Subject: Folding quadcopter frame for camera work

We sell parts to people who build, fly and mend their own camera drones. We need a bare folding quadcopter frame, without motors, battery or electronics, with 650 mm between opposite motors. We expect to sell 2,000 a year. It is a middle-priced product: cost matters, but not ahead of a frame that lasts and can be repaired with hand tools, one broken piece at a time.

Each motor may lift with 30 N. The frame also carries a battery of 13 N, a camera with gimbal of 8 N, and 6 N of motors, controllers and propellers in all. The bare frame should stay below 600 g.

Motors have M3 mounting faces: four holes on a 25 mm circle, a 16 x 19 mm cross, or three holes on a 32 mm circle. Our gimbals hang on two round 10 mm rails at 60 mm centres. They need 160 mm free between rails and floor, and 15 mm of trim fore and aft.

One person should fold it without tools to go in a case 800 x 350 x 130 mm inside, with battery, camera and propellers off. Nothing may fold by itself. An open arm must stay put under 8 N pushed sideways at the motor, yet give way to a hand at 15 N.

It works outdoors in sun, dust and wet grass, with rotors at up to 9,000 rpm. It must also stand fully loaded on a polished floor.

We take it that you have a general light-engineering shop with machining, sheet metal, printing and assembly, and regular suppliers for castings, plastics, composites, rubber, springs, pressings, fasteners and finishing.

# The design

## What the brief comes down to

- **Flight:** 30 N upward at a motor 325 mm from the centre.
- **Standing:** 8 + 13 + 6 N of equipment and 5.5 N of frame make 32.5 N, or 3.3 kg. Each of two legs carries 16.3 N.
- **Packing:** fixed arms would take about 510 mm square, and fixed legs 258 mm of height. Neither goes into the case, so both must fold.
- **Handling:** 8 N at the motor, 299.5 mm from the arm's pivot, is 2.4 N m. The latch must hold that, and let go below 4.5 N m.

## Keeping thrust away from the latch

| Choice | Taken | Alternative | Why it loses |
|---|---|---|---|
| Arm fold | Sideways, between two plates | Downward, at the plate's edge | The latch would carry 30 N x 245 mm = 7.3 N m in flight |
| Arm lock | Snap mouth | Screw or pull pin | A tool or loose part for each arm |
| Leg fold | Outward to level | Unplugged legs | Loose pieces to pack and lose |
| Arm tube | 16 mm outside, 14 inside | 12 outside, 10 inside | 2.5 times the bending, and less room for leads |

The plates are 22 mm apart. Pivots stand at x, y = ±18, and holders at radius 76.2. Thrust becomes an upright couple. The holder's solid fork takes 30 x 299.5 / 52.2 = 172 N, and the pivot takes 142 N the other way.

Each arm folds 40° and stops 5° short of parallel. Parallel tubes would run into the 28 mm wide leg block between them, and the 38 mm motor plates would overlap at 36 mm centres.

## Arm stiffness and the laminate

At the fork, the tube carries 30 N x 247 mm = 7.4 N m. Its section modulus is 166 mm³, so the stress is 45 MPa. Stiffness decides the tube: in carbon-epoxy of 70 GPa its bending lets the motor rise about 2 mm under 30 N.

All plates and tubes are therefore carbon-epoxy: plate of 45 GPa and 500 MPa, tube of 70 GPa and 600 MPa, or better. Phenolic laminate costs less and routes and saws cleanly, but at roughly 7 GPa the same arm would rise about 20 mm, which is too soft to fly.

The carbon-epoxy fills 180 cm³, or 289 g at 1.6 g/cm³. With 270 g of other pieces, the frame comes to about 560 g. Carbon dust must be drawn off at the router and the saw. In wet grass carbon also corrodes bare aluminium, so every aluminium piece is anodised.

## Latches that a hand can open

The tube snaps past two acetal jaws with a 13.7 mm throat. Their lips are drawn 0.2 mm into the tube, so they press it into its seat. I estimate 5.5 N of release force for each mm of jaw width, at friction 0.2. A squeezed rubber washer at each pivot adds about 0.4 N m.

| Motion | Needs | Has |
|---|---|---|
| Arm open | 2.4 N m | 10.8 x 5.5 N x 43 mm + 0.4 = 3.0 N m, or 10 N at the motor |
| Arm folded, frame on edge | 1.5 N x 0.3 m = 0.45 N m for the motor | About 2.3 N m from 8 mm wide jaws and the washer |
| Leg down, floor without grip | 16.3 N x 86 mm = 1.4 N m | 13 x 5.5 N x 35.5 mm + 0.4 = 2.9 N m |
| Leg folded | Its own weight, under 0.1 N m | About 0.4 N m of washer friction |
| Rail, frame on its nose | 4 N | About 55 N of rubber grip |

Each fold turns on a brass sleeve of 4.95 mm in a reamed 5 mm hole. A nylon washer takes the thrust. The cross hole is drilled and reamed through socket and tube together, because play there would let the motor tilt.

## Legs, skids and camera room

A leg is 204 mm from pivot to skid and splays 25°. That leaves 188 mm under the rails. The feet stand 86 mm outboard of the pivot and 194 mm below it, so floor friction above 86 / 194 = 0.44 takes all load off the latch. Hence rubber feet.

The hinge is a leg block between the plates, with a cheek on each side. A pin through the block locates both cheeks and stops the folded leg. On a hard landing the cheeks' pads meet the block after 0.1 mm, so the cheek screws only clamp.

Rails are 200 mm long in rubber-lined hangers 147 mm apart. At 15 mm of trim either way, both ends still pass right through their grommets.

## Pieces and how 2,000 a year shapes them

The mouldings repeat (8,000 arm holders and 12,000 sockets a year), which pays for small moulds. Metal parts stay on the lathe and mill.

| Pieces | Material | Process and what it asks |
|---|---|---|
| Centre plates, deck, motor plates | Carbon-epoxy plate, 1.5 mm | Routed; rounded inside corners |
| Leg cheeks | Carbon-epoxy plate, 2 mm | Routed; pin hole reamed |
| Arms, legs, skids, rails | Carbon-epoxy tube, 1 mm wall | Sawn |
| Pillars, deck standoffs | Aluminium 6061-T6 | Turned from 5 mm hexagon, anodised |
| Leg blocks, hangers, motor clamps | Aluminium 6061-T6 | Milled, drilled in jigs, anodised; holes for the stop pin reamed afterwards |
| Stop pins | Aluminium 7075-T6 | Turned, anodised |
| Pivot sleeves, cross posts | Brass C360 | Turned and tapped |
| Fold sockets, tees | PA6-GF30 | Moulded; slides for the bores |
| Arm, side and leg holders | Acetal | Moulded; draft on openings, cored thick places |
| Feet; grommets | EPDM; silicone | Pressed round a core |

Both plastics are carbon-black grades for sunlight. Screws, nuts and washers are bought. Screws in tapped metal holes get thread lock against rotor vibration, and the tees have lock nuts.

## Motor faces and wiring

The 102 x 38 mm motor plate has all three M3 patterns. Two pairs of half clamps, 48 mm apart, hold it to the tube. Leads run through the arm's 14 mm bore, past the 4 mm cross post and the pivot sleeve, and out of the socket's open back. Tie notches hold a controller on the plate's tail. The battery straps to the slotted deck.

## Assembly and repair

1. Fit hangers, pillars, sleeves, arm holders and leg blocks to the lower plate.
2. Build each arm, drop it over its sleeve partly folded, and swing it into its holder.
3. Fit the side holders, rubber washers and upper plate.
4. Build each leg on its first cheek, hang it on the stop pin, and close the hinge with the second cheek.
5. Push in the rails and screw on the deck.

Hex keys undo every screw. To lift out an arm, the deck's four screws and 28 in the upper plate come out. Its tube should be sold with its socket, as they are drilled together.

## Check against the brief

| Target | Verdict |
|---|---|
| 650 mm between motors | Met: 2 x 325 mm |
| 30 N at a motor | The tube meets it, with 45 MPa of its 600 and about 2 mm of rise; plates and sockets are to be tested |
| Below 600 g | About 560 g by volume, which leaves 40 g for two leg locks; to be weighed |
| Equipment loads | Latches hold by estimate; the loaded frame is to be tested |
| Motor faces | Met, with 3.2 mm holes on the 25 mm circle, the 16 x 19 mm cross and the 32 mm circle; motor screws that lie over the tube need heads under 3 mm, and go in before the plate is clamped to the arm |
| Gimbal rails | Met: two of 10 mm, at 2 x 30 = 60 mm centres |
| 160 mm below the rails | Met: 188 mm, and 183 mm under the hangers; the leg cheeks are about 99 mm apart |
| 15 mm of trim | Met both ways: a rail's shorter end still reaches 96 - 15 = 81 mm, past the grommet's face at 78.4 mm |
| Case 800 x 350 x 130 mm | Met: 693 x 294 x 111 mm for the bare frame; the case leaves about 45 mm above the motor plates for motors |
| Arm holds 8 N, yields by 15 N | About 10 N when cool; acetal softens in the sun, so to be tested hot as well, with wider jaws if it drops below 8 N |
| Folds without tools, never by itself | Missed: a hard landing without grip can fold a leg, as the legs have no positive lock. Everything folds by hand, and latches otherwise hold by estimate |
| Stands on a polished floor | By estimate, even without grip; to be tested |
| Sun, dust, wet grass, 9,000 rpm | To be tested. The blackened steel screws and nuts would rust, and must become stainless. With 1.5 N of equipment an arm resonates at about 50 Hz, or 3,000 rpm, so hover speed has to be kept away from that |
| Hand-tool repair | Met, with tube and socket as one spare, and leg block and pressed-in stop pin as another |
| 2,000 a year, middle price | Processes suit the volume; not costed: pieces, moulds and assembly have to be priced before release |

Three weak spots stay open:

- The legs have no positive lock. On ice or wet grass, a landing much above 2 g can fold one. The frame then tips with its rotors turning, so each leg needs a positive lock, opened by hand, before any frame is sold. Its form, its strength in a hard landing and how it clears the leg's 65° fold have to be worked out; the model that follows doesn't have this lock yet.
- Fore-and-aft knocks on a leg bend its jaws until the cheek backs them. Its holder needs a solid fork beside the jaws, like the arm's, which isn't drawn yet.
- The jaws strain by an estimated 2 to 3 % at each snap, so their life needs a test; if they crack early, they must be made longer or thinner.

design.py (build123d, millimetres) builds the pieces and their assembly, and ends with product, the parts list, where each made piece names the folder of its shop programs. Its other words: bodies: what moves as one, the first standing still; joins: how the copies of a body hold; joints: a tree, each at 0 in the pose drawn; holds_by: the pair that keeps a setting, or hand, or load; lifted: off the floor for this move; stops: copies that meet at the end of a range; followers: pushed along until they touch; order: each copy with the way it comes from, and how far; show: about six seconds of the product at work; comes_out: pulls right out; limbs: a latch, tab or flap that bends as part of its piece; carries: the load of its use; yearly: how many are made in a year; spec: the ratings, loads, sizes and flows of such a product; tolerances: datums, sizes and fits that matter, by piece. Part 1 of 2:

FILE: design.py
"""Folding 650 mm carbon quadcopter frame, as it is sold: without motors, battery or electronics."""

import math

from build123d import *


# Stock and fasteners
CARBON_PLATE = "3K twill carbon-epoxy plate, plies at 0, 45 and 90 deg, 45 GPa and 500 MPa or more"
CARBON_TUBE = "3K twill carbon-epoxy tube, rolled over lengthwise plies, 70 GPa and 600 MPa or more"
SHEET = 1.5
ROUTED_R = 1  # corners of all routed plates
BOOM_D, ROD_D = 16, 10  # arms and legs; skids and rails
TUBE_WALL = 1
THREAD, PITCH, CLEAR_D = 2.5, 0.45, 2.7  # M2.5 throughout
TAP_DEPTH, DRILL_DEPTH = 5.3, 6.1
PILOT_D, PILOT_DEPTH, PILOT_MOUTH = 2, 7.5, 0.4  # for thread-forming screws
STUB_SCREW, SHORT_SCREW, HOLDER_SCREW, CLAMP_SCREW, TEE_SCREW = 5, 6, 8, 18, 16  # lengths
NUT_AF, NUT_H, NUT_RING_D, NUT_RING_H = 5, 2, 4.7, 0.75
WASHER_D, WASHER_BORE, WASHER_T = 10, 5.3, 1.6  # the nylon washer under each pivot
RUBBER_T = 2  # the rubber washer over it, drawn free; squeezed to the nylon one's height it brakes the fold with about 0.4 N m
LEAD_IN, DRAFT = 0.3, 0.5

# Centre plates; outlines are listed for one quarter or one half
GAP = 22
PLATE_EDGE = 73.2
PLATE_OUTLINE = [(PLATE_EDGE, 21.3), (69.8, 22.8), (59.3, 50), (62.2, 53.2), (42.7, 71.5), (42.7, 81), (40.3, 83.4), (22.7, 83.4), (20, 78.3)]
END_WINDOW = [(57.3, 8.5), (58.8, 10), (58.8, 15.3), (51, 20.7), (35, 12), (35, 6), (33.5, 4.5)]
ARM_WINDOW = [(60.3, 4.4), (57.5, 6.8), (53, 5.8), (49.5, 3.6), (47, 4), (39.5, 2.2)]
SIDE_WINDOW = [(63.8, 2.3), (61.3, 3.8), (60.8, 6), (47.8, 6), (47.3, 3.8), (45, 2.3)]
TRIANGLE = [(40, 13.3), (61, 13.3), (50.5, 21.3)]
OPENING = [(23.2, 4.5), (24.5, 6), (24.5, 10.2), (20.8, 13.6), (16.2, 13)]
PETAL = [(4.3, 8.7), (8.7, 4.3), (21, 5.5), (15.3, 15.3), (5.5, 21)]
PETAL_R, CENTRE_HOLE_D = 2, 8
INNER_PILLAR_R = 28
END_PILLAR = (10, 73.7)
SPARE_HOLES = [(16, 65.7), (47.2, 22.7)]
TIE_HOLE_X, TIE_HOLE_D = 42.6, 2

# Pillars and deck
PILLAR_AF, PILLAR_WAIST, PILLAR_HEX = 5, 4.2, 4
STANDOFF_L, STANDOFF = 24, (22.5, 47.3)
DECK_OUTLINE = [(31.5, 8.5), (26.5, 14), (26.5, 30.5), (31.5, 36.5), (31.5, 51), (25.5, 58.5), (13, 58.5), (9, 53.5)]
DECK_SLOT, DECK_SLOT_Y = [(17.5, 2.5), (14, 5.7), (6.5, 5.7), (5, 4)], (24, 43)
STRAP_SLOT_MID = [(29.4, 6.9), (25.6, 11.4), (23.9, 10), (27.2, 6.1)]
STRAP_SLOT_END = [(25.5, 33), (29.4, 37.6), (29.4, 49.9), (24.3, 56.4), (22.6, 55), (27.2, 49.1), (27.2, 38.4), (23.8, 34.4)]

# Arms
MOTOR_R = 325
ARM_ANGLES = (315, 45, 135, 225)
ARM_PIVOT = 18  # in x and in y
ARM_TUBE_L = 320
ARM_HOLDER_R = 76.2
ARM_FOLD = 40  # short of parallel, where the leg block stands between two arms

# Motor mount, from the motor's axis
MOTOR_OUTLINE = [(25, 12), (22.5, 15), (12.5, 15), (9, 19), (-9.5, 19), (-13, 15), (-28, 15)]
TAIL_HALF, TAIL_END, TAIL_CORNER = 11.5, -77, 3
TIE_NOTCH_X, TIE_NOTCH_PITCH, TIE_NOTCH_L, TIE_NOTCH_DEPTH = -33, 11, 3, 1
TAIL_SLOT, TAIL_SLOT_X, TAIL_SLOT_Y = [(7.3, 1.3), (6, 2.6), (3.5, 2.6), (2.2, 2)], (-43.2, -64.8), 5.7
LEAD_SLOT, LEAD_SLOT_X = [(8.5, 1.2), (7.2, 2.6), (4.5, 2.6), (3.2, 1.9)], (17, -22)
MOTOR_RELIEF_D, MOTOR_HOLE_D = 9.5, 3.2
MOTOR_CROSS, MOTOR_SQUARE_PCD, MOTOR_TRIPLE_PCD = (19, 16), 25, 32  # the usual M3 faces of outrunner motors
CLAMP_X = (21.5, -26.5)
CLAMP_W, CLAMP_T, CLAMP_RING_R, CLAMP_GAP, CLAMP_SCREW_Y = 27, 5, 9.8, 0.5, 11
SADDLE_H, SADDLE_POST_X, SADDLE_R = 11, 8, 1.3
CAP_H, CAP_R = 5.8, 2.7

# Fold socket and its pivot, from the pivot's axis
SOCKET_D, SOCKET_BACK, SOCKET_FRONT, SOCKET_NOSE = 19.5, -6, 28, 1.5
SOCKET_BORE, SOCKET_SEAT, SOCKET_WAY_D, SOCKET_WAY_MOUTH = BOOM_D + 0.15, 9, 14, 14.4
CRUSH_RIBS, CRUSH_R, CRUSH_GRIP, CRUSH_L = 6, 2, 0.05, 17  # crush ribs in the bore take up its play, so that the tube can't rock
SOCKET_W = GAP - 2 * WASHER_T
PAD_W, PAD_FACE = 6, 10  # a flat rib along each side seats the cross post and meets the leg's stop
CROSS_X, CROSS_HEAD_D, CROSS_HEAD_H = 22, 6, 1.2
CROSS_D, CROSS_PLAY, CROSS_DEEPER = 4, 0.03, 0.6
KEY_AF, KEY_DEPTH, KEY_PILOT_DEPTH = 2.5, 2.5, 4
SLEEVE_D, PIVOT_HOLE_D, PIVOT_CORE_D, PIVOT_MOUTH = 4.95, 5, 4.6, 0.5  # the hole is moulded small and reamed

# Snap holders, from between their screws. Two jaws spring, and their lips press the tube into the back of the mouth.
# They let go at about 5.5 N for each mm of their width (friction 0.2): with the washer, 3 N m on an open arm (10 N at the motor),
# 2.3 N m on a folded one, and 3 N m on a leg, of which 3.3 kg asks 1.4 N m on a floor without any grip.
MOUTH_X, HOLDER_SCREW_X = 14.3, 4.65
ARM_HOLDER_Z, SIDE_HOLDER_Z, LEG_HOLDER_Z = (-13, 4), (-4, 4), (-5, 8)  # the two faces, outward along the tube
LIP_ANGLE, LIP_R, LIP_GRIP = 27, 1, 0.2  # each lip is drawn free, into the tube; the throat is 13.7
JAW_L, JAW_HEEL, JAW_RELIEF = 6.2, 8, (0.6, 1.5)  # relief over the tube's axis and at the tip: the plate backs a jaw just past the throat
JAW_ROOT, JAW_T = 5, 3  # behind the tube's axis, and the thickness there
SCOOP_X, SCOOP_BACK, SCOOP_R = 3.2, 7.6, 2.2  # a scoop under the roots spreads the bending, to a strain of 2.3 % at most
JAW_BEND = 7.4  # degrees, as a tube passes
# Beside its jaws, an arm's holder has a solid fork that lies on both plates and bears thrust and weight, so that the jaws only latch.
FORK_Z, FORK_SLIT, FORK_SLIT_X, FORK_SLIT_Y = -1.6, 1.2, 7.4, 5  # FORK_Z: the middle of the slit between them
FORK_LAND, FORK_FLARE = 2.5, 0.8
PEG_Z, PEG_D, PEG_H, PEG_HOLE_D, PEG_HOLE_DEPTH = -8.5, 2.3, 0.7, 2.5, 0.8  # pegs locate it in blind holes inside both plates
HOLDER_BACK, NOTCH_X, NOTCH_D = 8, -2.5, 9
POCKET_Y, POCKET_L, POCKET_D, POCKET_FLOOR = 7.8, 3.8, 3.4, 2
CORES, CORE_D, CORE_FLOOR = [(3.4, 4.8), (-4.8, 7.8)], 2.5, 2.5  # round pockets, which stop that far short of the screws
SIDE_HOLDER_X, SIDE_SCREW_Y = 63, 8.5
SIDE_WAY = [(10.3, 2), (5.5, 2), (5.5, 7.8)]
SIDE_POCKET, SIDE_POCKET_L, SIDE_POCKET_D = (11.8, 7), 3.4, 2

# Leg hinge: the block from the middle of its foot, the cheek from the leg's pivot
BLOCK_X, BLOCK_BACK, BLOCK_W, BLOCK_SCREW_Y = 70, -3, 28, 11
EAR_T, EAR_BACK, EAR_TIP, EAR_TOP, EAR_BOTTOM, EAR_CHAMFER = 4, 3.3, 12, 8.5, -4.7, 2.5
EAR_SCREW = (6.8, 4.5)
STOP_X, STOP_D = 7, 4
STOP_PRESS, STOP_BODY_L, STOP_SPIGOT_D, STOP_PLAY = 0.02, GAP - 0.2, 3, 0.02  # pressed through the ears, and a dowel in each reamed cheek
CHEEK_T, CHEEK_GAP, HEEL_GAP = 2, 0.3, 0.1
PAD_GAP = 0.1  # between a cheek's pad and the block, so that the cheek slides onto its dowel
LEG_PIVOT_X, LEG_PIVOT_DROP = 61.3, 11.5
LEG_SPLAY, LEG_HOLDER = 25, 34
LEG_FOLD = 90 - LEG_SPLAY  # up to level
CHEEK_TOP, CHEEK_PAD_L = 20.8, 5
CHEEK_NOTCH_Y, CHEEK_NOTCH_X, HEEL_X = 9.8, 5.8, (4.2, -2.2)  # room for the head of the block's screw, and the heel behind it
CHEEK_OUTLINE = [(-10, 3), (-12, -7.5), (-7.3, -18), (-4.3, -20.5), (-4.3, -25.5), (-11, -39), (-9, -43.5), (-4, -45),
                 (0, -41.5), (11, -40.5), (14, -33), (12, -25.5), (18, 3.5), (21, 6), (22, 12.5), (17.5, CHEEK_TOP)]
CHEEK_WINDOW = [(-4.5, -5.5), (-0.3, -15), (0.3, -22), (3.5, -26.5), (6.8, -24.5), (7.2, -10), (3.5, -4.5)]

# Legs
LEG_TUBE_L, SKID_L = 180, 285
TEE_SLEEVE_D, TEE_SLEEVE_L, TEE_D, TEE_H, TEE_SEAT = 14.5, 33, 19.6, 31, 15
TEE_RIM_D, TEE_RIM_H, TEE_WAIST = 21.5, 2, 13.2
TEE_BAND_D, TEE_BAND_L = 15.2, 13
TEE_CORE_D, TEE_CORE_FOOT, TEE_RIB_W, TEE_SLIT, TEE_SLIT_H = 13.6, 8.4, 5, 1, 13
LUG_Y, LUG_Z, LUG_D, LUG_SEAT, LUG_BACK = 11, 26, 6.4, 2.5, 6
LUG_PILOT_D = 2.15  # wider in filled nylon
SKID_BORE = ROD_D  # the skid slides in by hand, and the screw clamps it
SKID_BORE_BAND, SKID_BAND = [-0.03, 0.07], [-0.045, 0]  # held close, as this stiff sleeve opens and shuts very little
TEE_SCREW_Z, TEE_SCREW_SEAT, HEAD_POCKET_D = 9.5, 6.5, 4.9
FOOT_D, FOOT_RIB_D, FOOT_NECK_D, FOOT_L, FOOT_FLOOR = 18.5, 15.5, 13, 22.5, 4.5
FOOT_RIBS = ((0, 4.5), (7.5, 14.5), (17, FOOT_L))
FOOT_BORE = ROD_D - 0.5

# Payload rails: the usual gimbal interface, 10 mm tubes at 60 mm centres
RAIL_X, RAIL_L, RAIL_DROP = 30, 200, 12.5
RAIL_SET, RAIL_TRIM, RAIL_OUT = -4, 20, 170  # where the rails stand, how far they trim the load, and where their ends reach the last grommet
HANGER_Y, HANGER_D, HANGER_T, HANGER_BORE, HANGER_SCREW_X = END_PILLAR[1], 21, 5, 16, 7
GROMMET_D, GROMMET_FLANGE = 21, 2.2
GROMMET_BORE = ROD_D - 0.25  # a rail slides at about 55 N

# Worked out from the sizes above
PIVOT_R = math.hypot(ARM_PIVOT, ARM_PIVOT)
LEG_L = SOCKET_SEAT + LEG_TUBE_L + TEE_SEAT
LEG_PIVOT_Z = FOOT_D / 2 + LEG_L * math.cos(math.radians(LEG_SPLAY))
LOWER_Z = LEG_PIVOT_Z + LEG_PIVOT_DROP
GAP_Z = LOWER_Z + SHEET
ARM_Z = GAP_Z + GAP / 2
UPPER_Z = GAP_Z + GAP
DECK_Z = UPPER_Z + SHEET + STANDOFF_L
BLOCK_FRONT = PLATE_EDGE - BLOCK_X
STOP_Z = PAD_FACE + STOP_D / 2 - LEG_PIVOT_DROP - SHEET
FOLDED_SLOPE = math.tan(math.radians(45 - ARM_FOLD))
SIDE_MOUTH_X = ARM_PIVOT + (SIDE_HOLDER_X - ARM_PIVOT) * FOLDED_SLOPE
SIDE_MOUTH_SKEW = (SIDE_HOLDER_Z[1] - SIDE_HOLDER_Z[0]) * FOLDED_SLOPE
ON_BASE = (Align.CENTER, Align.CENTER, Align.MIN)
HANGING = (Align.CENTER, Align.CENTER, Align.MAX)


def both_halves(half):
    """An outline that is symmetric about X, from its upper half."""
    return half + [(x, -y) for x, y in reversed(half)]


def four_quarters(quarter):
    """An outline that is symmetric about X and Y, from its first quarter."""
    return both_halves(quarter + [(-x, y) for x, y in reversed(quarter)])


def four_corners(x, y):
    return [(x, y), (-x, y), (-x, -y), (x, -y)]


def rounded(points, radius=ROUTED_R):
    with BuildSketch() as shape:
        Polygon(*points, align=None)
        fillet(shape.vertices(), radius)
    return shape.sketch


def turned(x, y, angle):
    point = Vector(x, y).rotate(Axis.Z, angle)
    return point.X, point.Y


END_PILLARS = four_corners(*END_PILLAR)
PILLARS = END_PILLARS + [turned(INNER_PILLAR_R, 0, a) for a in range(0, 360, 90)]
STANDOFFS = four_corners(*STANDOFF)
BLOCK_SCREWS = four_corners(BLOCK_X, BLOCK_SCREW_Y)
SIDE_SCREWS = four_corners(SIDE_HOLDER_X, SIDE_SCREW_Y)
HANGERS = four_corners(RAIL_X, HANGER_Y)
HANGER_SCREWS = [(x + s * HANGER_SCREW_X, y) for x, y in HANGERS for s in (-1, 1)]
ARM_HANDS = [1 if a % 180 < 90 else -1 for a in ARM_ANGLES]  # the side of the tube on which its holder stands
ARM_PIVOTS = [turned(PIVOT_R, 0, a) for a in ARM_ANGLES]
ARM_HOLDER_SCREWS, ARM_HOLDER_PEGS = [[turned(ARM_HOLDER_R + z, hand * MOUTH_X + s * HOLDER_SCREW_X, a) for a, hand in zip(ARM_ANGLES, ARM_HANDS) for s in (-1, 1)]
                                      for z in (0, PEG_Z)]
CLAMP_SCREWS = [(x, s * CLAMP_SCREW_Y) for x in CLAMP_X for s in (-1, 1)]
LEG_HOLDER_SCREWS = [turned(LEG_HOLDER, -MOUTH_X + s * HOLDER_SCREW_X, LEG_SPLAY - 90) for s in (-1, 1)]
CHEEK_EAR_SCREW, CHEEK_STOP = [(BLOCK_X + x - LEG_PIVOT_X, GAP_Z + z - LEG_PIVOT_Z) for x, z in (EAR_SCREW, (STOP_X, STOP_Z))]


def centre_plate_blank():
    """What the two centre plates share: outline, windows and holes."""
    with BuildSketch() as blank:
        add(rounded(four_quarters(PLATE_OUTLINE)))
        with PolarLocations(0, 2, 90):
            add(rounded(both_halves(END_WINDOW)), mode=Mode.SUBTRACT)
        with PolarLocations(0, 4, 45):
            add(rounded(both_halves(ARM_WINDOW)), mode=Mode.SUBTRACT)
        with PolarLocations(0, 2):
            add(rounded(both_halves(SIDE_WINDOW)), mode=Mode.SUBTRACT)
            add(rounded(TRIANGLE), mode=Mode.SUBTRACT)
            add(rounded([(x, -y) for x, y in reversed(TRIANGLE)]), mode=Mode.SUBTRACT)
        spare = [spot for hole in SPARE_HOLES for spot in four_corners(*hole)]
        with Locations(*PILLARS, *STANDOFFS, *BLOCK_SCREWS, *SIDE_SCREWS, *HANGER_SCREWS, *ARM_PIVOTS, *ARM_HOLDER_SCREWS, *spare):
            Circle(CLEAR_D / 2, mode=Mode.SUBTRACT)
        with PolarLocations(TIE_HOLE_X, 2):
            Circle(TIE_HOLE_D / 2, mode=Mode.SUBTRACT)
    return blank.sketch


def centre_plate(openings):
    """A centre plate, with its inner face up."""
    with BuildPart() as plate:
        with BuildSketch():
            add(centre_plate_blank())
            add(openings, mode=Mode.SUBTRACT)
        extrude(amount=SHEET)
        with Locations(*[(x, y, SHEET) for x, y in ARM_HOLDER_PEGS]):
            Hole(PEG_HOLE_D / 2, PEG_HOLE_DEPTH)
    return plate.part


def make_upper_plate():
    return centre_plate(rounded(four_quarters(OPENING + [(y, x) for x, y in reversed(OPENING)])))


def make_lower_plate():
    with BuildSketch() as openings:
        Circle(CENTRE_HOLE_D / 2)
        with PolarLocations(0, 4):
            add(rounded(PETAL, PETAL_R))
    return centre_plate(openings.sketch)


def make_deck():
    with BuildPart() as deck:
        with BuildSketch():
            add(rounded(four_quarters(DECK_OUTLINE)))
            with Locations(*[(0, s * y) for y in DECK_SLOT_Y for s in (-1, 1)]):
                add(rounded(four_quarters(DECK_SLOT)), mode=Mode.SUBTRACT)
            with PolarLocations(0, 2):
                add(rounded(both_halves(STRAP_SLOT_MID)), mode=Mode.SUBTRACT)
                add(rounded(STRAP_SLOT_END), mode=Mode.SUBTRACT)
                add(rounded([(x, -y) for x, y in reversed(STRAP_SLOT_END)]), mode=Mode.SUBTRACT)
            with Locations(*STANDOFFS):
                Circle(CLEAR_D / 2, mode=Mode.SUBTRACT)
        extrude(amount=SHEET)
    return deck.part


def make_motor_plate():
    edge = list(MOTOR_OUTLINE)
    for k in range(4):  # notches that keep cable ties on the tail
        x, floor = TIE_NOTCH_X - k * TIE_NOTCH_PITCH, TAIL_HALF - TIE_NOTCH_DEPTH
        notch = [(x + TIE_NOTCH_L, TAIL_HALF), (x + TIE_NOTCH_L / 3, floor), (x - TIE_NOTCH_L / 3, floor), (x - TIE_NOTCH_L, TAIL_HALF)]
        edge += notch if k else notch[1:]
    edge += [(TAIL_END + TAIL_CORNER, TAIL_HALF), (TAIL_END, TAIL_HALF - TAIL_CORNER)]
    with BuildPart() as plate:
        with BuildSketch():
            add(rounded(both_halves(edge)))
            with Locations(*[(x, s * TAIL_SLOT_Y) for x in TAIL_SLOT_X for s in (-1, 1)]):
                add(rounded(four_quarters(TAIL_SLOT)), mode=Mode.SUBTRACT)
            with Locations(*[(x, 0) for x in LEAD_SLOT_X]):
                add(rounded(four_quarters(LEAD_SLOT)), rotation=90, mode=Mode.SUBTRACT)
            Circle(MOTOR_RELIEF_D / 2, mode=Mode.SUBTRACT)
            for circle, count, start in ((MOTOR_CROSS[0], 2, 0), (MOTOR_CROSS[1], 2, 90), (MOTOR_SQUARE_PCD, 4, 45), (MOTOR_TRIPLE_PCD, 3, 60)):
                with PolarLocations(circle / 2, count, start):
                    Circle(MOTOR_HOLE_D / 2, mode=Mode.SUBTRACT)
            with Locations(*CLAMP_SCREWS):
                Circle(CLEAR_D / 2, mode=Mode.SUBTRACT)
        extrude(amount=SHEET)
    return plate.part


def make_leg_cheek():
    """It hangs on the stop pin. A landing turns its pad against the block's front, a push inward its heel against the lower plate; the screw only clamps it."""
    front, pad_end = PLATE_EDGE - LEG_PIVOT_X, CHEEK_TOP - CHEEK_PAD_L
    seats = [(front + PAD_GAP, CHEEK_TOP), (front + PAD_GAP, pad_end), (front + CHEEK_GAP, pad_end - 2), (front + CHEEK_GAP, CHEEK_NOTCH_Y), (CHEEK_NOTCH_X, CHEEK_NOTCH_Y),
             *[(x, LEG_PIVOT_DROP - HEEL_GAP) for x in HEEL_X]]
    with BuildPart() as cheek:
        with BuildSketch():
            add(rounded(seats + CHEEK_OUTLINE))
            add(rounded(CHEEK_WINDOW), mode=Mode.SUBTRACT)
            with Locations((0, 0), CHEEK_EAR_SCREW, *LEG_HOLDER_SCREWS):
                Circle(CLEAR_D / 2, mode=Mode.SUBTRACT)
            with Locations(CHEEK_STOP):
                Circle(STOP_SPIGOT_D / 2, mode=Mode.SUBTRACT)
        extrude(amount=CHEEK_T)
    return cheek.part


def tube(diameter, length, cross_hole=None):
    """A length of tube along X, from x = 0."""
    with BuildPart() as piece:
        with BuildSketch(Plane.YZ):
            Circle(diameter / 2)
            Circle(diameter / 2 - TUBE_WALL, mode=Mode.SUBTRACT)
        extrude(amount=length)
        if cross_hole:
            with Locations((cross_hole, 0, 0)):
                Cylinder(CROSS_D / 2, 2 * diameter, rotation=(90, 0, 0), mode=Mode.SUBTRACT)
    return piece.part


def make_arm_tube():
    return tube(BOOM_D, ARM_TUBE_L, CROSS_X - SOCKET_SEAT)


def make_leg_tube():
    return tube(BOOM_D, LEG_TUBE_L, CROSS_X - SOCKET_SEAT)


def make_skid():
    return tube(ROD_D, SKID_L)


def make_rail():
    return tube(ROD_D, RAIL_L)


def tapped_hole(deeper=0):
    """A blind M2.5 hole from z = 0 down: the thread, then the rest of the tap drill with its point."""
    core, tap, drill = (THREAD - PITCH) / 2, TAP_DEPTH + deeper, DRILL_DEPTH + deeper
    with BuildPart() as hole:
        with BuildSketch(Plane.XZ):
            Polygon((0, 0), (0, -drill - 0.6 * core), (core, -drill), (core, -tap), (THREAD / 2, -tap), (THREAD / 2, 0), align=None)
        revolve(axis=Axis.Z)
    return hole.part


def pillar_profile(length):
    """What the lathe leaves of a hexagon bar, as (radius, z): chamfered ends and a waist."""
    flat, clear, waist = PILLAR_AF / 2, PILLAR_AF * 0.6, PILLAR_WAIST / 2
    half = [(flat - 0.1, 0), (clear, clear - flat + 0.1), (clear, PILLAR_HEX - clear + flat), (waist, PILLAR_HEX + flat - waist)]
    return half + [(r, length - z) for r, z in reversed(half)]


def waisted_pillar(length):
    with BuildPart() as pillar:
        with BuildSketch():
            RegularPolygon(PILLAR_AF / 2, 6, major_radius=False)
        extrude(amount=length)
        with BuildSketch(Plane.XZ):
            Polygon((0, 0), *pillar_profile(length), (0, length), align=None)
        revolve(axis=Axis.Z, mode=Mode.INTERSECT)
        with Locations(Pos(0, 0, length), Rot(180, 0, 0)):
            add(tapped_hole(), mode=Mode.SUBTRACT)
    return pillar.part


def make_pillar():
    return waisted_pillar(GAP)


def make_deck_standoff():
    return waisted_pillar(STANDOFF_L)


def make_pivot_sleeve():
    with BuildPart() as sleeve:
        Cylinder(SLEEVE_D / 2, GAP, align=ON_BASE)
        chamfer(sleeve.edges().filter_by(GeomType.CIRCLE), LEAD_IN)
        with Locations(Pos(0, 0, GAP), Rot(180, 0, 0)):
            add(tapped_hole(), mode=Mode.SUBTRACT)
    return sleeve.part


def make_cross_post():
    """A binding post that pins a tube in its socket. Its screw seats on its end, so that the tube is never crushed."""
    shank, key, top = (CROSS_D - CROSS_PLAY) / 2, KEY_AF / 2, CROSS_HEAD_H
    with BuildPart() as post:
        with BuildSketch(Plane.XZ):
            Polygon((0, -2 * PAD_FACE), (shank - LEAD_IN, -2 * PAD_FACE), (shank, LEAD_IN - 2 * PAD_FACE), (shank, 0), (CROSS_HEAD_D / 2, 0),
                    (CROSS_HEAD_D / 2, top - LEAD_IN), (CROSS_HEAD_D / 2 - LEAD_IN, top), (key, top), (key, top - KEY_PILOT_DEPTH),
                    (0, top - KEY_PILOT_DEPTH - 0.6 * key), align=None)
        revolve(axis=Axis.Z)
        with BuildSketch(Plane.XY.offset(top)):
            RegularPolygon(key + 0.02, 6, major_radius=False)
        extrude(amount=-KEY_DEPTH, mode=Mode.SUBTRACT)
        with Locations(Location((0, 0, -2 * PAD_FACE), (180, 0, 0))):
            add(tapped_hole(CROSS_DEEPER), mode=Mode.SUBTRACT)
    return post.part


def make_stop_pin():
    with BuildPart() as pin:
        Cylinder((STOP_D + STOP_PRESS) / 2, STOP_BODY_L)
        Cylinder((STOP_SPIGOT_D - STOP_PLAY) / 2, GAP + 2 * CHEEK_T)
        rims = pin.edges().filter_by(GeomType.CIRCLE)
        chamfer(rims.group_by(Axis.Z)[0] + rims.group_by(Axis.Z)[-1] + rims.group_by(SortBy.RADIUS)[-1], LEAD_IN)
    return pin.part


def make_clamp_saddle():
    with BuildPart() as saddle:
        with BuildSketch() as profile:
            Rectangle(CLAMP_W, 2 * SADDLE_H)
            Rectangle(2 * SADDLE_POST_X, 2 * SADDLE_H, mode=Mode.SUBTRACT)
            Circle(CLAMP_RING_R)
            fillet([v for v in profile.vertices() if abs(abs(v.X) - SADDLE_POST_X) < 0.01 and abs(v.Y) < CLAMP_RING_R], SADDLE_R)
            Circle(BOOM_D / 2, mode=Mode.SUBTRACT)
            split(bisect_by=Plane.ZX.offset(CLAMP_GAP / 2))
        extrude(amount=CLAMP_T / 2, both=True)
        with GridLocations(2 * CLAMP_SCREW_Y, 0, 2, 1):
            Cylinder(CLEAR_D / 2, 3 * SADDLE_H, rotation=(90, 0, 0), mode=Mode.SUBTRACT)
    return saddle.part


def make_clamp_cap():
    with BuildPart() as cap:
        with BuildSketch() as profile:
            Rectangle(CLAMP_W, 2 * CAP_H)
            Circle(CLAMP_RING_R)
            fillet([v for v in profile.vertices() if abs(abs(v.Y) - CAP_H) < 0.01 and abs(v.X) < CLAMP_RING_R], CAP_R)
            Circle(BOOM_D / 2, mode=Mode.SUBTRACT)
            split(bisect_by=Plane.XZ.offset(CLAMP_GAP / 2))
        extrude(amount=CLAMP_T / 2, both=True)
        with GridLocations(2 * CLAMP_SCREW_Y, 0, 2, 1):
            Cylinder(THREAD / 2, 3 * CAP_H, rotation=(90, 0, 0), mode=Mode.SUBTRACT)
    return cap.part


def make_rail_hanger():
    with BuildPart() as hanger:
        with BuildSketch():
            Circle(HANGER_D / 2)
            Rectangle(HANGER_D, RAIL_DROP, align=(Align.CENTER, Align.MIN))
            Circle(HANGER_BORE / 2, mode=Mode.SUBTRACT)
        extrude(amount=HANGER_T / 2, both=True)
        with Locations(*[Location((s * HANGER_SCREW_X, RAIL_DROP, 0), (-90, 0, 0)) for s in (-1, 1)]):
            add(tapped_hole(), mode=Mode.SUBTRACT)
    return hanger.part


def make_leg_block():
    with BuildPart() as block:
        with Locations((BLOCK_BACK, 0, 0)):
            Box(BLOCK_FRONT - BLOCK_BACK, BLOCK_W, GAP, align=(Align.MIN, Align.CENTER, Align.MIN))
        with BuildSketch(Plane.XZ.offset(GAP / 2 - EAR_T), Plane.XZ.offset(-GAP / 2)):
            Polygon((0, 0), (EAR_BACK, 0), (EAR_BACK, EAR_BOTTOM), (EAR_TIP - EAR_CHAMFER, EAR_BOTTOM), (EAR_TIP, EAR_BOTTOM + EAR_CHAMFER),
                    (EAR_TIP, EAR_TOP - EAR_CHAMFER), (EAR_TIP - EAR_CHAMFER, EAR_TOP), (0, EAR_TOP), align=None)
        extrude(amount=EAR_T)
        with Locations((0, 0, GAP / 2)):
            Cylinder(BOOM_D / 2, 3 * EAR_TIP, rotation=(0, 90, 0), mode=Mode.SUBTRACT)
        with BuildSketch(Plane.XZ):
            with Locations(EAR_SCREW):
                Circle(THREAD / 2)
            with Locations((STOP_X, STOP_Z)):
                Circle(STOP_D / 2)
        extrude(amount=BLOCK_W, both=True, mode=Mode.SUBTRACT)
        with Locations(*[Location((0, s * BLOCK_SCREW_Y, z), (turn, 0, 0)) for s in (-1, 1) for z, turn in ((GAP, 0), (0, 180))]):
            add(tapped_hole(), mode=Mode.SUBTRACT)
    return block.part


def socket_moulding():
    outer, bore, way = SOCKET_D / 2, SOCKET_BORE / 2, SOCKET_WAY_D / 2
    with BuildPart() as socket:
        with BuildSketch():
            Polygon((SOCKET_BACK, 0), (SOCKET_FRONT, 0), (SOCKET_FRONT, outer), (SOCKET_BACK + SOCKET_NOSE, outer), (SOCKET_BACK, outer - SOCKET_NOSE), align=None)
        revolve(axis=Axis.X)
        with BuildSketch(Plane.XY.offset(SOCKET_W / 2), Plane.XY.offset(-SOCKET_W / 2 - 1)):  # flats and bosses bear on the washers
            Rectangle(WASHER_D + 3, SOCKET_D)
        extrude(amount=1, mode=Mode.SUBTRACT)
        Cylinder(WASHER_D / 2, SOCKET_W)
        with Locations((SOCKET_BACK + SOCKET_NOSE, 0, 0)):
            Box(SOCKET_FRONT - SOCKET_BACK - SOCKET_NOSE, 2 * PAD_FACE, PAD_W, align=(Align.MIN, Align.CENTER, Align.CENTER))
        with BuildSketch():  # the tube's seat, and the way for the motor leads
            Polygon((SOCKET_BACK, 0), (SOCKET_FRONT, 0), (SOCKET_FRONT, bore + LEAD_IN), (SOCKET_FRONT - LEAD_IN, bore), (SOCKET_SEAT, bore),
                    (SOCKET_SEAT, way), (SOCKET_BACK, SOCKET_WAY_MOUTH / 2), align=None)
        revolve(axis=Axis.X, mode=Mode.SUBTRACT)
        with BuildSketch(Plane.YZ.offset(SOCKET_SEAT)):
            with PolarLocations(BOOM_D / 2 - CRUSH_GRIP + CRUSH_R, CRUSH_RIBS, 30):
                Circle(CRUSH_R)
            Circle(bore + LEAD_IN, mode=Mode.INTERSECT)
        extrude(amount=CRUSH_L)
        with Locations(Pos(0, 0, SOCKET_W / 2), Location((0, 0, -SOCKET_W / 2), (180, 0, 0))):
            CounterSinkHole(PIVOT_CORE_D / 2, PIVOT_HOLE_D / 2 + PIVOT_MOUTH, SOCKET_W / 2, 90)
    return socket.part


def make_fold_socket():
    with BuildPart() as socket:
        add(socket_moulding())
        Cylinder(PIVOT_HOLE_D / 2, GAP, mode=Mode.SUBTRACT)
        with Locations((CROSS_X, 0, 0)):  # reamed through socket and tube together, as its play would let the motor tilt
            Cylinder(CROSS_D / 2, 3 * PAD_FACE, rotation=(90, 0, 0), mode=Mode.SUBTRACT)
    return socket.part


def jaw_edge(mouth_x):
    """The outer edge of a jaw, from its tip. It falls away from its plate, so that it has room to bend."""
    return [(mouth_x + JAW_L, GAP / 2 - JAW_RELIEF[1]), (mouth_x, GAP / 2 - JAW_RELIEF[0]), (mouth_x - JAW_HEEL, GAP / 2)]


def single_holder_edge():
    return jaw_edge(MOUTH_X) + [(-HOLDER_BACK, GAP / 2)]


def fork_edge():
    return [(MOUTH_X + JAW_L, GAP / 2), (-HOLDER_BACK, GAP / 2)]


def side_holder_edge():
    edge = jaw_edge(SIDE_MOUTH_X + SIDE_MOUTH_SKEW / 2)
    return edge + [(-x, y) for x, y in reversed(edge)]


def jaw_scoop():
    """The tube's circle once more, set back and cut off just before the seat."""
    with BuildSketch() as scoop:
        with Locations((-SCOOP_X, 0)):
            Circle(BOOM_D / 2)
        Rectangle(SCOOP_BACK, GAP, align=(Align.MAX, Align.CENTER), mode=Mode.INTERSECT)
        fillet(scoop.vertices().group_by(Axis.X)[0], SCOOP_R)
    return scoop.sketch


def snap_mouth(mouth_x, skew=0):
    """The opening between two jaws. Skew lengthens it for a tube that passes at a slant."""
    r, slope = BOOM_D / 2, math.tan(math.radians(LIP_ANGLE))
    nose_x, nose_y = turned(0, r - LIP_GRIP + LIP_R, -LIP_ANGLE)
    crest_x, crest_y = mouth_x + skew / 2 + nose_x, nose_y - LIP_R * math.hypot(1, slope)
    with BuildSketch() as mouth:
        with Locations((mouth_x - skew / 2, 0)):
            Circle(r)
            Rectangle(skew + JAW_L + 0.5, BOOM_D, align=(Align.MIN, Align.CENTER))
        for s in (1, -1):
            lip = [(crest_x - r, s * (crest_y + r * slope)), (crest_x, s * crest_y), (crest_x + r, s * (crest_y + r * slope))]
            add(rounded(lip[::s], LIP_R), mode=Mode.SUBTRACT)
        with Locations((mouth_x - skew / 2, 0)):
            add(jaw_scoop())
    return mouth.sketch


def fork_mouth():
    r = BOOM_D / 2
    with BuildSketch() as mouth:
        with Locations((MOUTH_X, 0)):
            Circle(r)
            Polygon(*both_halves([(JAW_L + 0.5, r + FORK_FLARE), (FORK_LAND, r), (0, r)]), align=None)
    return mouth.sketch


def back_notch():
    with BuildSketch() as notch:
        with Locations((NOTCH_X - HOLDER_BACK / 2, 0)):
            SlotCenterToCenter(HOLDER_BACK, NOTCH_D)
    return notch.sketch


def draft_through(opening, depth):
    """The core of an opening in a holder: it widens away from the parting."""
    with BuildPart() as core:
        extrude(opening, amount=depth, dir=(0, 0, 1))
        draft(core.faces().filter_by(Plane.XY, reverse=True), Plane.XY, -DRAFT)
    return core.part


def holder(edge, openings, depth):
    """A moulded block between two plates, from its parting at z = 0, with tubes along Z. Its seats are square; its ends and openings have draft."""
    with BuildPart() as block:
        with BuildSketch():
            Polygon(*both_halves(edge), align=None)
        extrude(amount=depth)
        with BuildSketch():
            with Locations((edge[-1][0], 0)):
                Rectangle(edge[0][0] - edge[-1][0], 2 * GAP, align=(Align.MIN, Align.CENTER))
        extrude(amount=depth, taper=DRAFT, mode=Mode.INTERSECT)
        for opening in [face for sketch in openings for face in sketch.faces()]:
            add(draft_through(opening, depth), mode=Mode.SUBTRACT)
    return block.part


def pockets(spots, length, width, depth, floor=POCKET_FLOOR, rotation=0):
    """Blind pockets that core out the thick places of a holder."""
    with BuildPart() as cores:
        with BuildSketch(Plane.XY.offset(depth)):
            with Locations(*spots):
                SlotOverall(length, width, rotation=rotation)
        extrude(amount=floor - depth, taper=1)
    return cores.part


def round_cores(face):
    """More pockets, from the face of a single holder at z = face toward its screws."""
    with BuildPart() as cores:
        with BuildSketch(Plane.XY.offset(face)):
            with Locations(*both_halves(CORES)):
                Circle(CORE_D / 2)
        extrude(amount=math.copysign(CORE_FLOOR, face) - face, taper=1)
    return cores.part


def single_holder(edge, mouth, depth, floor=POCKET_FLOOR):
    with BuildPart() as piece:
        add(holder(edge, [mouth, back_notch()], depth))
        add(pockets([(0, POCKET_Y), (0, -POCKET_Y)], POCKET_L, POCKET_D, depth, floor), mode=Mode.SUBTRACT)
    return piece.part


def on_seats(x, z=0):
    """Four places on the two seats of a holder, with Z toward the plates."""
    return [Location((u, v, z), (-math.copysign(90, v), 0, 0)) for u, v in four_corners(x, GAP / 2)]


def pilot_hole():
    """For a thread-forming screw, from z = 0 down, with its lead-in."""
    r = PILOT_D / 2
    with BuildPart() as hole:
        with BuildSketch(Plane.XZ):
            Polygon((0, 0), (0, -PILOT_DEPTH), (r, -PILOT_DEPTH), (r, -PILOT_MOUTH), (r + PILOT_MOUTH, 0), align=None)
        revolve(axis=Axis.Z)
    return hole.part


def fork_slit(side):
    """The slit that parts one jaw from the fork beside it."""
    with BuildPart() as slit:
        with BuildSketch(Plane((FORK_SLIT_X + MOUTH_X / 2, side * FORK_SLIT_Y, FORK_Z), x_dir=(1, 0, 0), z_dir=(0, side, 0))):
            SlotOverall(MOUTH_X, FORK_SLIT)
        extrude(amount=GAP, taper=-DRAFT)
    return slit.part


def make_snap_holder():
    inner, outer = ARM_HOLDER_Z
    with BuildPart() as piece:
        with Locations((0, 0, FORK_Z)):
            add(single_holder(fork_edge(), fork_mouth(), outer - FORK_Z, POCKET_FLOOR / 2))
            add(single_holder(single_holder_edge(), snap_mouth(MOUTH_X), FORK_Z - inner, POCKET_FLOOR / 2), rotation=(180, 0, 0))
        add([fork_slit(1), fork_slit(-1), round_cores(inner)], mode=Mode.SUBTRACT)
        with Locations(*on_seats(HOLDER_SCREW_X)):
            add(pilot_hole(), mode=Mode.SUBTRACT)
        with Locations(*on_seats(HOLDER_SCREW_X, PEG_Z)):
            Cylinder(PEG_D / 2, PEG_H, align=ON_BASE)
        tops = piece.edges().group_by(Axis.Y)
        chamfer(tops[0] + tops[-1], LEAD_IN)
    return piece.part


def make_leg_holder():
    inner, outer = LEG_HOLDER_Z
    with BuildPart() as piece:
        with Locations((0, 0, inner)):
            add(single_holder(single_holder_edge(), snap_mouth(MOUTH_X), outer - inner))
        add(round_cores(outer), mode=Mode.SUBTRACT)
        with Locations(*on_seats(HOLDER_SCREW_X)):
            add(pilot_hole(), mode=Mode.SUBTRACT)
    return piece.part


def make_side_holder():
    (inner, outer), mouth = SIDE_HOLDER_Z, snap_mouth(SIDE_MOUTH_X, SIDE_MOUTH_SKEW)
    openings = [mouth, mouth.mirror(Plane.YZ), rounded(four_quarters(SIDE_WAY))]
    with BuildPart() as piece:
        with Locations((0, 0, inner)):
            add(holder(side_holder_edge(), openings, outer - inner))
            add(pockets(four_corners(*SIDE_POCKET), SIDE_POCKET_L, SIDE_POCKET_D, outer - inner, rotation=90), mode=Mode.SUBTRACT)
        with Locations(*on_seats(SIDE_SCREW_Y)):
            add(pilot_hole(), mode=Mode.SUBTRACT)
    return piece.part


def tee_core():
    """The hollow of the tee's socket: the leg's seat, and under it a way down between two ribs that back the screw's head and nut."""
    foot, top = TEE_CORE_FOOT / 2, TEE_CORE_D / 2
    with BuildPart() as core:
        with BuildSketch():
            Circle(top - 0.2)
        extrude(amount=TEE_SEAT, taper=-DRAFT)
        with BuildSketch(Plane.XZ):
            Polygon((foot, 0), (top, TEE_SEAT), (-top, TEE_SEAT), (-foot, 0), align=None)
        extrude(amount=TEE_D, both=True, mode=Mode.INTERSECT)
        with BuildSketch():
            with GridLocations(TEE_CORE_FOOT + TEE_RIB_W, 0, 2, 1):
                Rectangle(TEE_RIB_W, TEE_RIB_W)
        extrude(amount=TEE_SEAT, taper=2 * DRAFT, mode=Mode.SUBTRACT)
        with BuildSketch(Plane.XZ):
            Polygon((0, TEE_SEAT), (BOOM_D / 2, TEE_SEAT), (BOOM_D / 2, TEE_H - LEAD_IN), (BOOM_D / 2 + LEAD_IN, TEE_H), (0, TEE_H), align=None)
        revolve(axis=Axis.Z)
    return core.part


def make_tee():
    body, rim, end = TEE_D / 2, TEE_RIM_D / 2, TEE_SLEEVE_L / 2
    with BuildPart() as tee:
        with BuildSketch(Plane.XZ):
            Polygon((0, 0), (body, 0), (body, TEE_H - TEE_RIM_H - 0.5), (rim, TEE_H - TEE_RIM_H), (rim, TEE_H), (0, TEE_H), align=None)
        revolve(axis=Axis.Z)
        with BuildSketch(Plane.XZ):  # two facets run the socket out into the sleeve
            for s in (-1, 1):
                Polygon(*[(s * TEE_WAIST / 2, 0), (s * rim, 0), (s * rim, TEE_SEAT + 4)][::s], align=None)
        extrude(amount=TEE_D, both=True, mode=Mode.SUBTRACT)
        Cylinder(TEE_SLEEVE_D / 2, TEE_SLEEVE_L, rotation=(90, 0, 0))
        Cylinder(TEE_BAND_D / 2, TEE_BAND_L, rotation=(90, 0, 0))  # the facets run on round the sleeve as a band
        with BuildSketch(Plane.YZ):
            with Locations((LUG_Y, LUG_Z)):
                Circle(LUG_D / 2)
        extrude(amount=LUG_SEAT, taper=2)
        with BuildSketch(Plane.YZ):
            with Locations((LUG_Y, LUG_Z)):
                Circle(LUG_D / 2)
        extrude(amount=-LUG_BACK, taper=2)
        with Locations(Location((LUG_SEAT, LUG_Y, LUG_Z), (0, 90, 0))):
            Cylinder(HEAD_POCKET_D / 2, TEE_D, align=ON_BASE, mode=Mode.SUBTRACT)
        add(tee_core(), mode=Mode.SUBTRACT)
        with BuildSketch():  # the skid's bore
            Polygon(*both_halves([(0, end), (SKID_BORE / 2 + LEAD_IN, end), (SKID_BORE / 2, end - LEAD_IN)]), align=None)
        revolve(axis=Axis.Y, mode=Mode.SUBTRACT)
        with BuildSketch(Plane.YZ):  # the slit that both screws draw shut
            Polygon((-TEE_D, 0), (TEE_D, 0), (TEE_D, TEE_H), (0, TEE_H), (0, TEE_SLIT_H), (-TEE_D, TEE_SLIT_H), align=None)
        extrude(amount=TEE_SLIT / 2, both=True, mode=Mode.SUBTRACT)
        with Locations(Location((0, LUG_Y, LUG_Z), (0, 90, 0))):
            Cylinder(CLEAR_D / 2, TEE_D, align=ON_BASE, mode=Mode.SUBTRACT)
            Cylinder(LUG_PILOT_D / 2, TEE_D, align=HANGING, mode=Mode.SUBTRACT)
        with Locations(Location((0, 0, TEE_SCREW_Z), (0, 90, 0))):
            Cylinder(CLEAR_D / 2, TEE_D, mode=Mode.SUBTRACT)
            with Locations((0, 0, TEE_SCREW_SEAT)):
                Cylinder(HEAD_POCKET_D / 2, TEE_D, align=ON_BASE, mode=Mode.SUBTRACT)
        with BuildSketch(Plane.YZ.offset(-TEE_SCREW_SEAT)):  # the trap for the nut
            with Locations((0, TEE_SCREW_Z)):
                RegularPolygon(NUT_AF / 2 + 0.05, 6, major_radius=False, rotation=30)
        extrude(amount=-TEE_D, mode=Mode.SUBTRACT)
    return tee.part


def make_foot():
    with BuildPart() as foot:
        with BuildSketch(Plane.XZ) as profile:
            Rectangle(FOOT_NECK_D / 2, FOOT_L, align=Align.MIN)
            for (start, end), diameter in zip(FOOT_RIBS, (FOOT_RIB_D, FOOT_D, FOOT_RIB_D)):
                with Locations((0, start)):
                    Rectangle(diameter / 2, end - start, align=Align.MIN)
            fillet([v for v in profile.vertices() if v.X > FOOT_NECK_D / 2 + 0.1], 1.1)
        revolve(axis=Axis.Z)
        Cylinder(FOOT_BORE / 2, FOOT_L - FOOT_FLOOR, align=ON_BASE, mode=Mode.SUBTRACT)
    return foot.part


def make_grommet():
    with BuildPart() as grommet:
        with BuildSketch(Plane.XZ) as profile:
            face = HANGER_T / 2 + GROMMET_FLANGE
            Polygon(*both_halves([(HANGER_BORE / 2, HANGER_T / 2), (GROMMET_D / 2, HANGER_T / 2), (GROMMET_D / 2, face), (GROMMET_BORE / 2, face)]), align=None)
            fillet([v for v in profile.vertices() if abs(v.Y) > face - 0.1], 1)
        revolve(axis=Axis.Z)
    return grommet.part


def socket_screw(length, head, key, key_depth):
    """An M2.5 screw; head is the outline of its head as (radius, height)."""
    with BuildPart() as screw:
        with BuildSketch(Plane.XZ):
            Polygon((0, -length), (THREAD / 2 - LEAD_IN, -length), (THREAD / 2, LEAD_IN - length), (THREAD / 2, 0), *head, (0, head[-1][1]), align=None)
        revolve(axis=Axis.Z)
        with BuildSketch(Plane.XY.offset(head[-1][1])):
            RegularPolygon(key / 2, 6, major_radius=False)
        extrude(amount=-key_depth, mode=Mode.SUBTRACT)
    return screw.part


def make_button_screw(length):
    return socket_screw(length, [(2.35, 0), (2.35, 0.2), (2.15, 0.55), (1.65, 1.05), (0.95, 1.4)], 1.5, 1)


def make_cap_screw(length):
    return socket_screw(length, [(2.25, 0), (2.25, 2.25), (2.05, 2.5)], 2, 1.4)


def make_lock_nut():
    with BuildPart() as nut:
        with BuildSketch():
            RegularPolygon(NUT_AF / 2, 6, major_radius=False)
        extrude(amount=NUT_H)
        with Locations((0, 0, NUT_H)):
            Cone(NUT_RING_D / 2, 2, NUT_RING_H, align=ON_BASE)
        Hole(THREAD / 2)
    return nut.part


def make_washer(thickness):
    with BuildPart() as washer:
        Cylinder(WASHER_D / 2, thickness, align=ON_BASE)
        Hole(WASHER_BORE / 2)
    return washer.part


# Places. A fold's frame lies on its pivot, with X along the tube and Z along the pivot.
FLIP = Rot(180, 0, 0)
ACROSS = Location(Plane.YZ)  # stands a profile across a fold's tube
SIDES = [Rot(0, 0, 0), Rot(0, 0, 180)]
ARMS = [Location((x, y, ARM_Z), (0, 0, a)) for (x, y), a in zip(ARM_PIVOTS, ARM_ANGLES)]
HINGES = [side * Location((LEG_PIVOT_X, 0, LEG_PIVOT_Z), (90, 0, 0)) for side in SIDES]
LEGS = [hinge * Rot(0, 0, LEG_SPLAY - 90) for hinge in HINGES]
FOLDS = ARMS + LEGS
MOTORS = [arm * Pos(MOTOR_R - PIVOT_R, 0, 0) for arm in ARMS]
ORANGE_CLAMPS, BLUE_CLAMPS = [[motor * Pos(x, 0, 0) * ACROSS for motor in MOTORS[k::2] for x in CLAMP_X] for k in (0, 1)]
HOLDERS = [arm * Pos(ARM_HOLDER_R - PIVOT_R, hand * MOUTH_X, 0) * ACROSS * Rot(0, 0, 90 + 90 * hand) for arm, hand in zip(ARMS, ARM_HANDS)]
LEG_HOLDERS = [leg * Pos(LEG_HOLDER, -MOUTH_X, 0) * ACROSS for leg in LEGS]
SIDE_HOLDERS = [side * Pos(SIDE_HOLDER_X, 0, ARM_Z) * ACROSS for side in SIDES]
TEES = [leg * Pos(LEG_L, 0, 0) * Location(Plane((0, 0, 0), x_dir=(0, 1, 0), z_dir=(-1, 0, 0))) for leg in LEGS]
RINGS = [Location((x, y, LOWER_Z - RAIL_DROP), (90, 0, 0)) for x, y in HANGERS]


def from_above(spots, z):
    return [Pos(x, y, z) for x, y in spots]


def from_below(spots, z):
    return [Pos(x, y, z) * FLIP for x, y in spots]


def through_cheeks(spots):
    return [hinge * Pos(x, y, s * (GAP / 2 + CHEEK_T)) * Rot(90 - 90 * s, 0, 0) for hinge in HINGES for s in (-1, 1) for x, y in spots]

if __name__ == "__main__":
    motor_plate, leg_cheek, leg_block, stop_pin = make_motor_plate(), make_leg_cheek(), make_leg_block(), make_stop_pin()
    arm_tube, leg_tube, skid, rail = make_arm_tube(), make_leg_tube(), make_skid(), make_rail()
    pillar, deck_standoff, pivot_sleeve, cross_post = make_pillar(), make_deck_standoff(), make_pivot_sleeve(), make_cross_post()
    clamp_saddle, clamp_cap, rail_hanger = make_clamp_saddle(), make_clamp_cap(), make_rail_hanger()
    snap_holder, side_holder, leg_holder = make_snap_holder(), make_side_holder(), make_leg_holder()
    fold_socket, tee, foot, grommet = make_fold_socket(), make_tee(), make_foot(), make_grommet()
    stub_screw, short_screw, holder_screw = map(make_button_screw, (STUB_SCREW, SHORT_SCREW, HOLDER_SCREW))
    block_screw, clamp_screw, tee_screw = map(make_cap_screw, (SHORT_SCREW, CLAMP_SCREW, TEE_SCREW))
    nut, thrust_washer, friction_washer = make_lock_nut(), make_washer(WASHER_T), make_washer(RUBBER_T)
    top = UPPER_Z + SHEET

    assembly = Compound(children=[
        Pos(0, 0, LOWER_Z) * make_lower_plate(),  # Lower plate-1
        Pos(0, 0, top) * FLIP * make_upper_plate(),  # Upper plate-1
        Pos(0, 0, DECK_Z) * make_deck(),  # Deck-1
        *[place * pillar for place in from_above(PILLARS, GAP_Z)],  # Pillar
        *[place * deck_standoff for place in from_above(STANDOFFS, top)],  # Deck standoff
        *[place * snap_holder for place in HOLDERS],  # Snap holder
        *[place * side_holder for place in SIDE_HOLDERS],  # Side holder
        *[place * leg_holder for place in LEG_HOLDERS],  # Leg holder
        *[side * Pos(BLOCK_X, 0, GAP_Z) * leg_block for side in SIDES],  # Leg block
        *[hinge * Pos(0, 0, z) * leg_cheek for hinge in HINGES for z in (-GAP / 2 - CHEEK_T, GAP / 2)],  # Leg cheek
        *[hinge * Pos(*CHEEK_STOP) * stop_pin for hinge in HINGES],  # Stop pin
        *[fold * Pos(0, 0, -GAP / 2) * pivot_sleeve for fold in FOLDS],  # Pivot sleeve
        *[fold * Pos(0, 0, -GAP / 2) * thrust_washer for fold in FOLDS],  # Thrust washer
        *[fold * Pos(0, 0, GAP / 2 - RUBBER_T) * friction_washer for fold in FOLDS],  # Friction washer
        *[fold * fold_socket for fold in FOLDS],  # Fold socket
        *[fold * Location((CROSS_X, PAD_FACE, 0), (-90, 0, 0)) * cross_post for fold in FOLDS],  # Cross post
        *[fold * Location((CROSS_X, -PAD_FACE, 0), (90, 0, 0)) * stub_screw for fold in FOLDS],  # Cross screw, thread lock
        *[arm * Pos(SOCKET_SEAT, 0, 0) * arm_tube for arm in ARMS],  # Arm tube
        *[motor * Pos(0, 0, SADDLE_H) * motor_plate for motor in MOTORS],  # Motor plate
        *[place * clamp_saddle for place in ORANGE_CLAMPS],  # Orange clamp saddle
        *[place * clamp_cap for place in ORANGE_CLAMPS],  # Orange clamp cap
        *[place * clamp_saddle for place in BLUE_CLAMPS],  # Blue clamp saddle
        *[place * clamp_cap for place in BLUE_CLAMPS],  # Blue clamp cap
        *[motor * place * clamp_screw for motor in MOTORS for place in from_above(CLAMP_SCREWS, SADDLE_H + SHEET)],  # Clamp screw, thread lock
        *[leg * Pos(SOCKET_SEAT, 0, 0) * leg_tube for leg in LEGS],  # Leg tube
        *[place * tee for place in TEES],  # Tee
        *[place * Location((0, -SKID_L / 2, 0), (0, 0, 90)) * skid for place in TEES],  # Skid
        *[place * Rot(s * 90, 0, 0) * Pos(0, 0, SKID_L / 2 + FOOT_FLOOR - FOOT_L) * foot for place in TEES for s in (-1, 1)],  # Foot
        *[place * Location((LUG_SEAT, LUG_Y, LUG_Z), (0, 90, 0)) * holder_screw for place in TEES],  # Lug screw
        *[place * Location((TEE_SCREW_SEAT, 0, TEE_SCREW_Z), (0, 90, 0)) * tee_screw for place in TEES],  # Tee screw
        *[place * Location((-TEE_SCREW_SEAT, 0, TEE_SCREW_Z), (0, -90, 0)) * nut for place in TEES],  # Tee nut
        *[place * rail_hanger for place in RINGS],  # Rail hanger
        *[place * grommet for place in RINGS],  # Grommet
        *[Location((x, RAIL_SET - RAIL_L / 2, LOWER_Z - RAIL_DROP), (0, 0, 90)) * rail for x in (RAIL_X, -RAIL_X)],  # Rail
        *[place * short_screw for place in from_below(PILLARS + ARM_PIVOTS + BLOCK_SCREWS, LOWER_Z) + from_above(PILLARS + ARM_PIVOTS, top)],  # Plate screw, thread lock
        *[place * block_screw for place in from_above(BLOCK_SCREWS, top)],  # Block screw, thread lock
        *[place * short_screw for place in from_above(HANGER_SCREWS, GAP_Z)],  # Hanger screw, thread lock
        *[place * short_screw for place in from_below(STANDOFFS, UPPER_Z) + from_above(STANDOFFS, DECK_Z + SHEET)],  # Deck screw, thread lock
        *[place * short_screw for place in through_cheeks([(0, 0), CHEEK_EAR_SCREW])],  # Cheek screw, thread lock
        *[place * holder_screw for place in from_below(SIDE_SCREWS + ARM_HOLDER_SCREWS, LOWER_Z) + from_above(SIDE_SCREWS + ARM_HOLDER_SCREWS, top)],  # Holder screw
        *[place * holder_screw for place in through_cheeks(LEG_HOLDER_SCREWS)],  # Holder screw
    ])


def copies(piece, *numbers):
    return [f"{piece}-{n}" for n in numbers]


def run(piece, first, count):
    return copies(piece, *range(first, first + count))


def locked(piece, first, count=1):
    """Screws in metal threads, which the rotors would shake loose."""
    return run(f"{piece}, thread lock", first, count)


def way(place, x=0, y=0, z=0):
    """A direction of that place, in the product's axes."""
    return [round(v, 4) for v in (place * Pos(x, y, z)).position - place.position]


def put(names, direction=None, travel=30):
    return {"put": names, "from": direction, "travel": travel} if direction else {"put": names}


UP, DOWN = [0, 0, 1], [0, 0, -1]


def clamps(n, half):
    return run(f"{'Orange' if n % 2 else 'Blue'} clamp {half}", 2 * ((n - 1) // 2) + 1, 2)


def arm_copies(n):
    return [f"Arm tube-{n}", f"Fold socket-{n}", f"Cross post-{n}", *locked("Cross screw", n), f"Motor plate-{n}",
            *clamps(n, "saddle"), *clamps(n, "cap"), *locked("Clamp screw", 4 * n - 3, 4)]


def leg_copies(n):
    return [*[f"{piece}-{n}" for piece in ("Leg tube", "Tee", "Skid", "Lug screw", "Tee screw", "Tee nut")],
            f"Fold socket-{n + 4}", f"Cross post-{n + 4}", *locked("Cross screw", n + 4), *run("Foot", 2 * n - 1, 2)]


def socket_steps(k, tube_copy):
    """The tube is pushed home first; the cross hole is then drilled and reamed through both."""
    fold = FOLDS[k - 1]
    return [put([f"Fold socket-{k}"]), put([tube_copy], way(fold, x=1)), put([f"Cross post-{k}"], way(fold, y=1)), put(locked("Cross screw", k), way(fold, y=-1))]


def swung_in(group, fold, axis, angle, direction):
    """A link goes over its sleeve partly folded, and is then swung into its holder."""
    return {**put([f"@{group}"], direction), "turn": {"at": list(fold.position), "axis": axis, "angle": angle}}


def screwed_down(piece, screws):
    """One hand holds the piece on the lower plate while the other drives its screws."""
    return [put([piece], UP), put(screws, DOWN)]


def corner_screws(n):
    """Of four screws in the corners of a rectangle, the two on side n."""
    return (1, 4) if n == 1 else (2, 3)


def block_steps(n):
    steps = [put([f"Leg block-{n}"]), put([f"Stop pin-{n}"], [0, 1, 0])]
    return [{"group": f"block {n}", "steps": steps}, *screwed_down(f"@block {n}", [locked("Plate screw", 12 + k)[0] for k in corner_screws(n)])]


def arm_steps(n):
    steps = [*socket_steps(n, f"Arm tube-{n}"), put(clamps(n, "saddle"), UP), put([f"Motor plate-{n}"], UP),
             put(clamps(n, "cap"), DOWN), put(locked("Clamp screw", 4 * n - 3, 4), UP)]
    return [{"group": f"arm {n}", "steps": steps}, swung_in(f"arm {n}", ARMS[n - 1], [0, 0, -ARM_HANDS[n - 1]], 30, UP)]


def leg_steps(n):
    """A leg is built up on its first cheek, which then goes onto the stop pin; the second cheek closes the hinge."""
    k, leg, tee = n + 4, LEGS[n - 1], TEES[n - 1]
    first, second = way(leg, z=-1), way(leg, z=1)
    steps = [*socket_steps(k, f"Leg tube-{n}"), put([f"Tee-{n}"], way(leg, x=1)), put([f"Skid-{n}"], first, SKID_L),
             put([f"Tee nut-{n}"], way(tee, x=-1)), put([f"Tee screw-{n}", f"Lug screw-{n}"], way(tee, x=1)),
             put([f"Foot-{2 * n - 1}"], way(tee, y=1)), put([f"Foot-{2 * n}"], way(tee, y=-1))]
    hinge = [put([f"Leg cheek-{2 * n - 1}"]), put([f"Pivot sleeve-{k}"], second), put(locked("Cheek screw", 4 * n - 3), first),
             put([f"Leg holder-{n}"], second), put(run("Holder screw", 4 * n + 21, 2), first), put([f"Thrust washer-{k}"], second),
             swung_in(f"leg {n}", leg, second, 45, second), put([f"Friction washer-{k}"], second)]
    return [{"group": f"leg {n}", "steps": steps}, {"group": f"hinge {n}", "steps": hinge}, put([f"@hinge {n}"], first), put(locked("Cheek screw", 4 * n - 2), first),
            put([f"Leg cheek-{2 * n}"], second), put(locked("Cheek screw", 4 * n - 1, 2) + run("Holder screw", 4 * n + 23, 2), second)]


def hanger_steps(n):
    steps = [put([f"Rail hanger-{n}"]), put([f"Grommet-{n}"], [0, 1, 0])]
    return [{"group": f"hanger {n}", "steps": steps}, put([f"@hanger {n}"], DOWN), put(locked("Hanger screw", 2 * n - 1, 2), UP)]


def jaws(name, holder_copy, place, mouth_x, inside=GAP):
    """The two jaws of a snap mouth, which bend outward as a tube passes their lips. They end at z = inside."""
    ahead, limbs = math.copysign(1, mouth_x), []
    for k, side in ((1, 1), (2, -1)):
        (x0, x1), (y0, y1) = sorted((mouth_x - ahead * JAW_ROOT, 2 * mouth_x)), sorted((side * GAP, side * (GAP / 2 - 1.5 * JAW_T)))
        limbs.append({"name": f"{name} {k}", "of": holder_copy, "box": [[x0, y0, -GAP], [x1, y1, inside]], "range": [0, JAW_BEND],
                      "at": list((place * Pos(mouth_x - ahead * JAW_ROOT, side * (GAP - JAW_T) / 2, 0)).position), "axis": way(place, z=ahead * side)})
    return limbs


ARM_NUMBERS, PAIR = (1, 2, 3, 4), (1, 2)
JAWS = {**{f"Arm tube-{n}": jaws(f"arm {n} open jaw", f"Snap holder-{n}", HOLDERS[n - 1], MOUTH_X, FORK_Z)
           + jaws(f"arm {n} folded jaw", f"Side holder-{(n + 1) // 2}", SIDE_HOLDERS[(n - 1) // 2], hand * SIDE_MOUTH_X) for n, hand in zip(ARM_NUMBERS, ARM_HANDS)},
        **{f"Leg tube-{n}": jaws(f"leg {n} jaw", f"Leg holder-{n}", LEG_HOLDERS[n - 1], MOUTH_X) for n in PAIR}}  # by the tube that opens them


def folding(link, angle, numbers):
    return {"move": {f"{link} {n} fold": angle for n in numbers}, "seconds": 1.3}


def made(folder, material, finish, **more):
    return {"folder": folder, "material": material, "finish": finish, **more}


def screw(name):
    return {"bought": name, "finish": "blackened steel"}


CARBON, BLACK = "#202121 plastic", "#1a1a1c plastic"
ORANGE, BLUE = "#d2431a anodised aluminium", "#4f7fc8 anodised aluminium"
ALUMINIUM, NYLON, ACETAL = "aluminium 6061-T6", "PA6-GF30", "acetal (POM)"  # both plastics in their carbon-black grades for sunlight
STUB, SHORT = screw(f"ISO7380 M2.5x{STUB_SCREW}"), screw(f"ISO7380 M2.5x{SHORT_SCREW}")
FORMING = {**screw(f"thread-forming button head screw 2.5 x {HOLDER_SCREW} for plastics, hex socket"), "material": "steel", "grams": 0.4,
           "threads": [{"male": True, "d": THREAD, "pitch": -1.1, "from": [0, 0, 0], "to": [0, 0, -HOLDER_SCREW]}]}

product = {
    "name": "Folding 650 mm carbon quadcopter frame",
    "yearly": 2000,
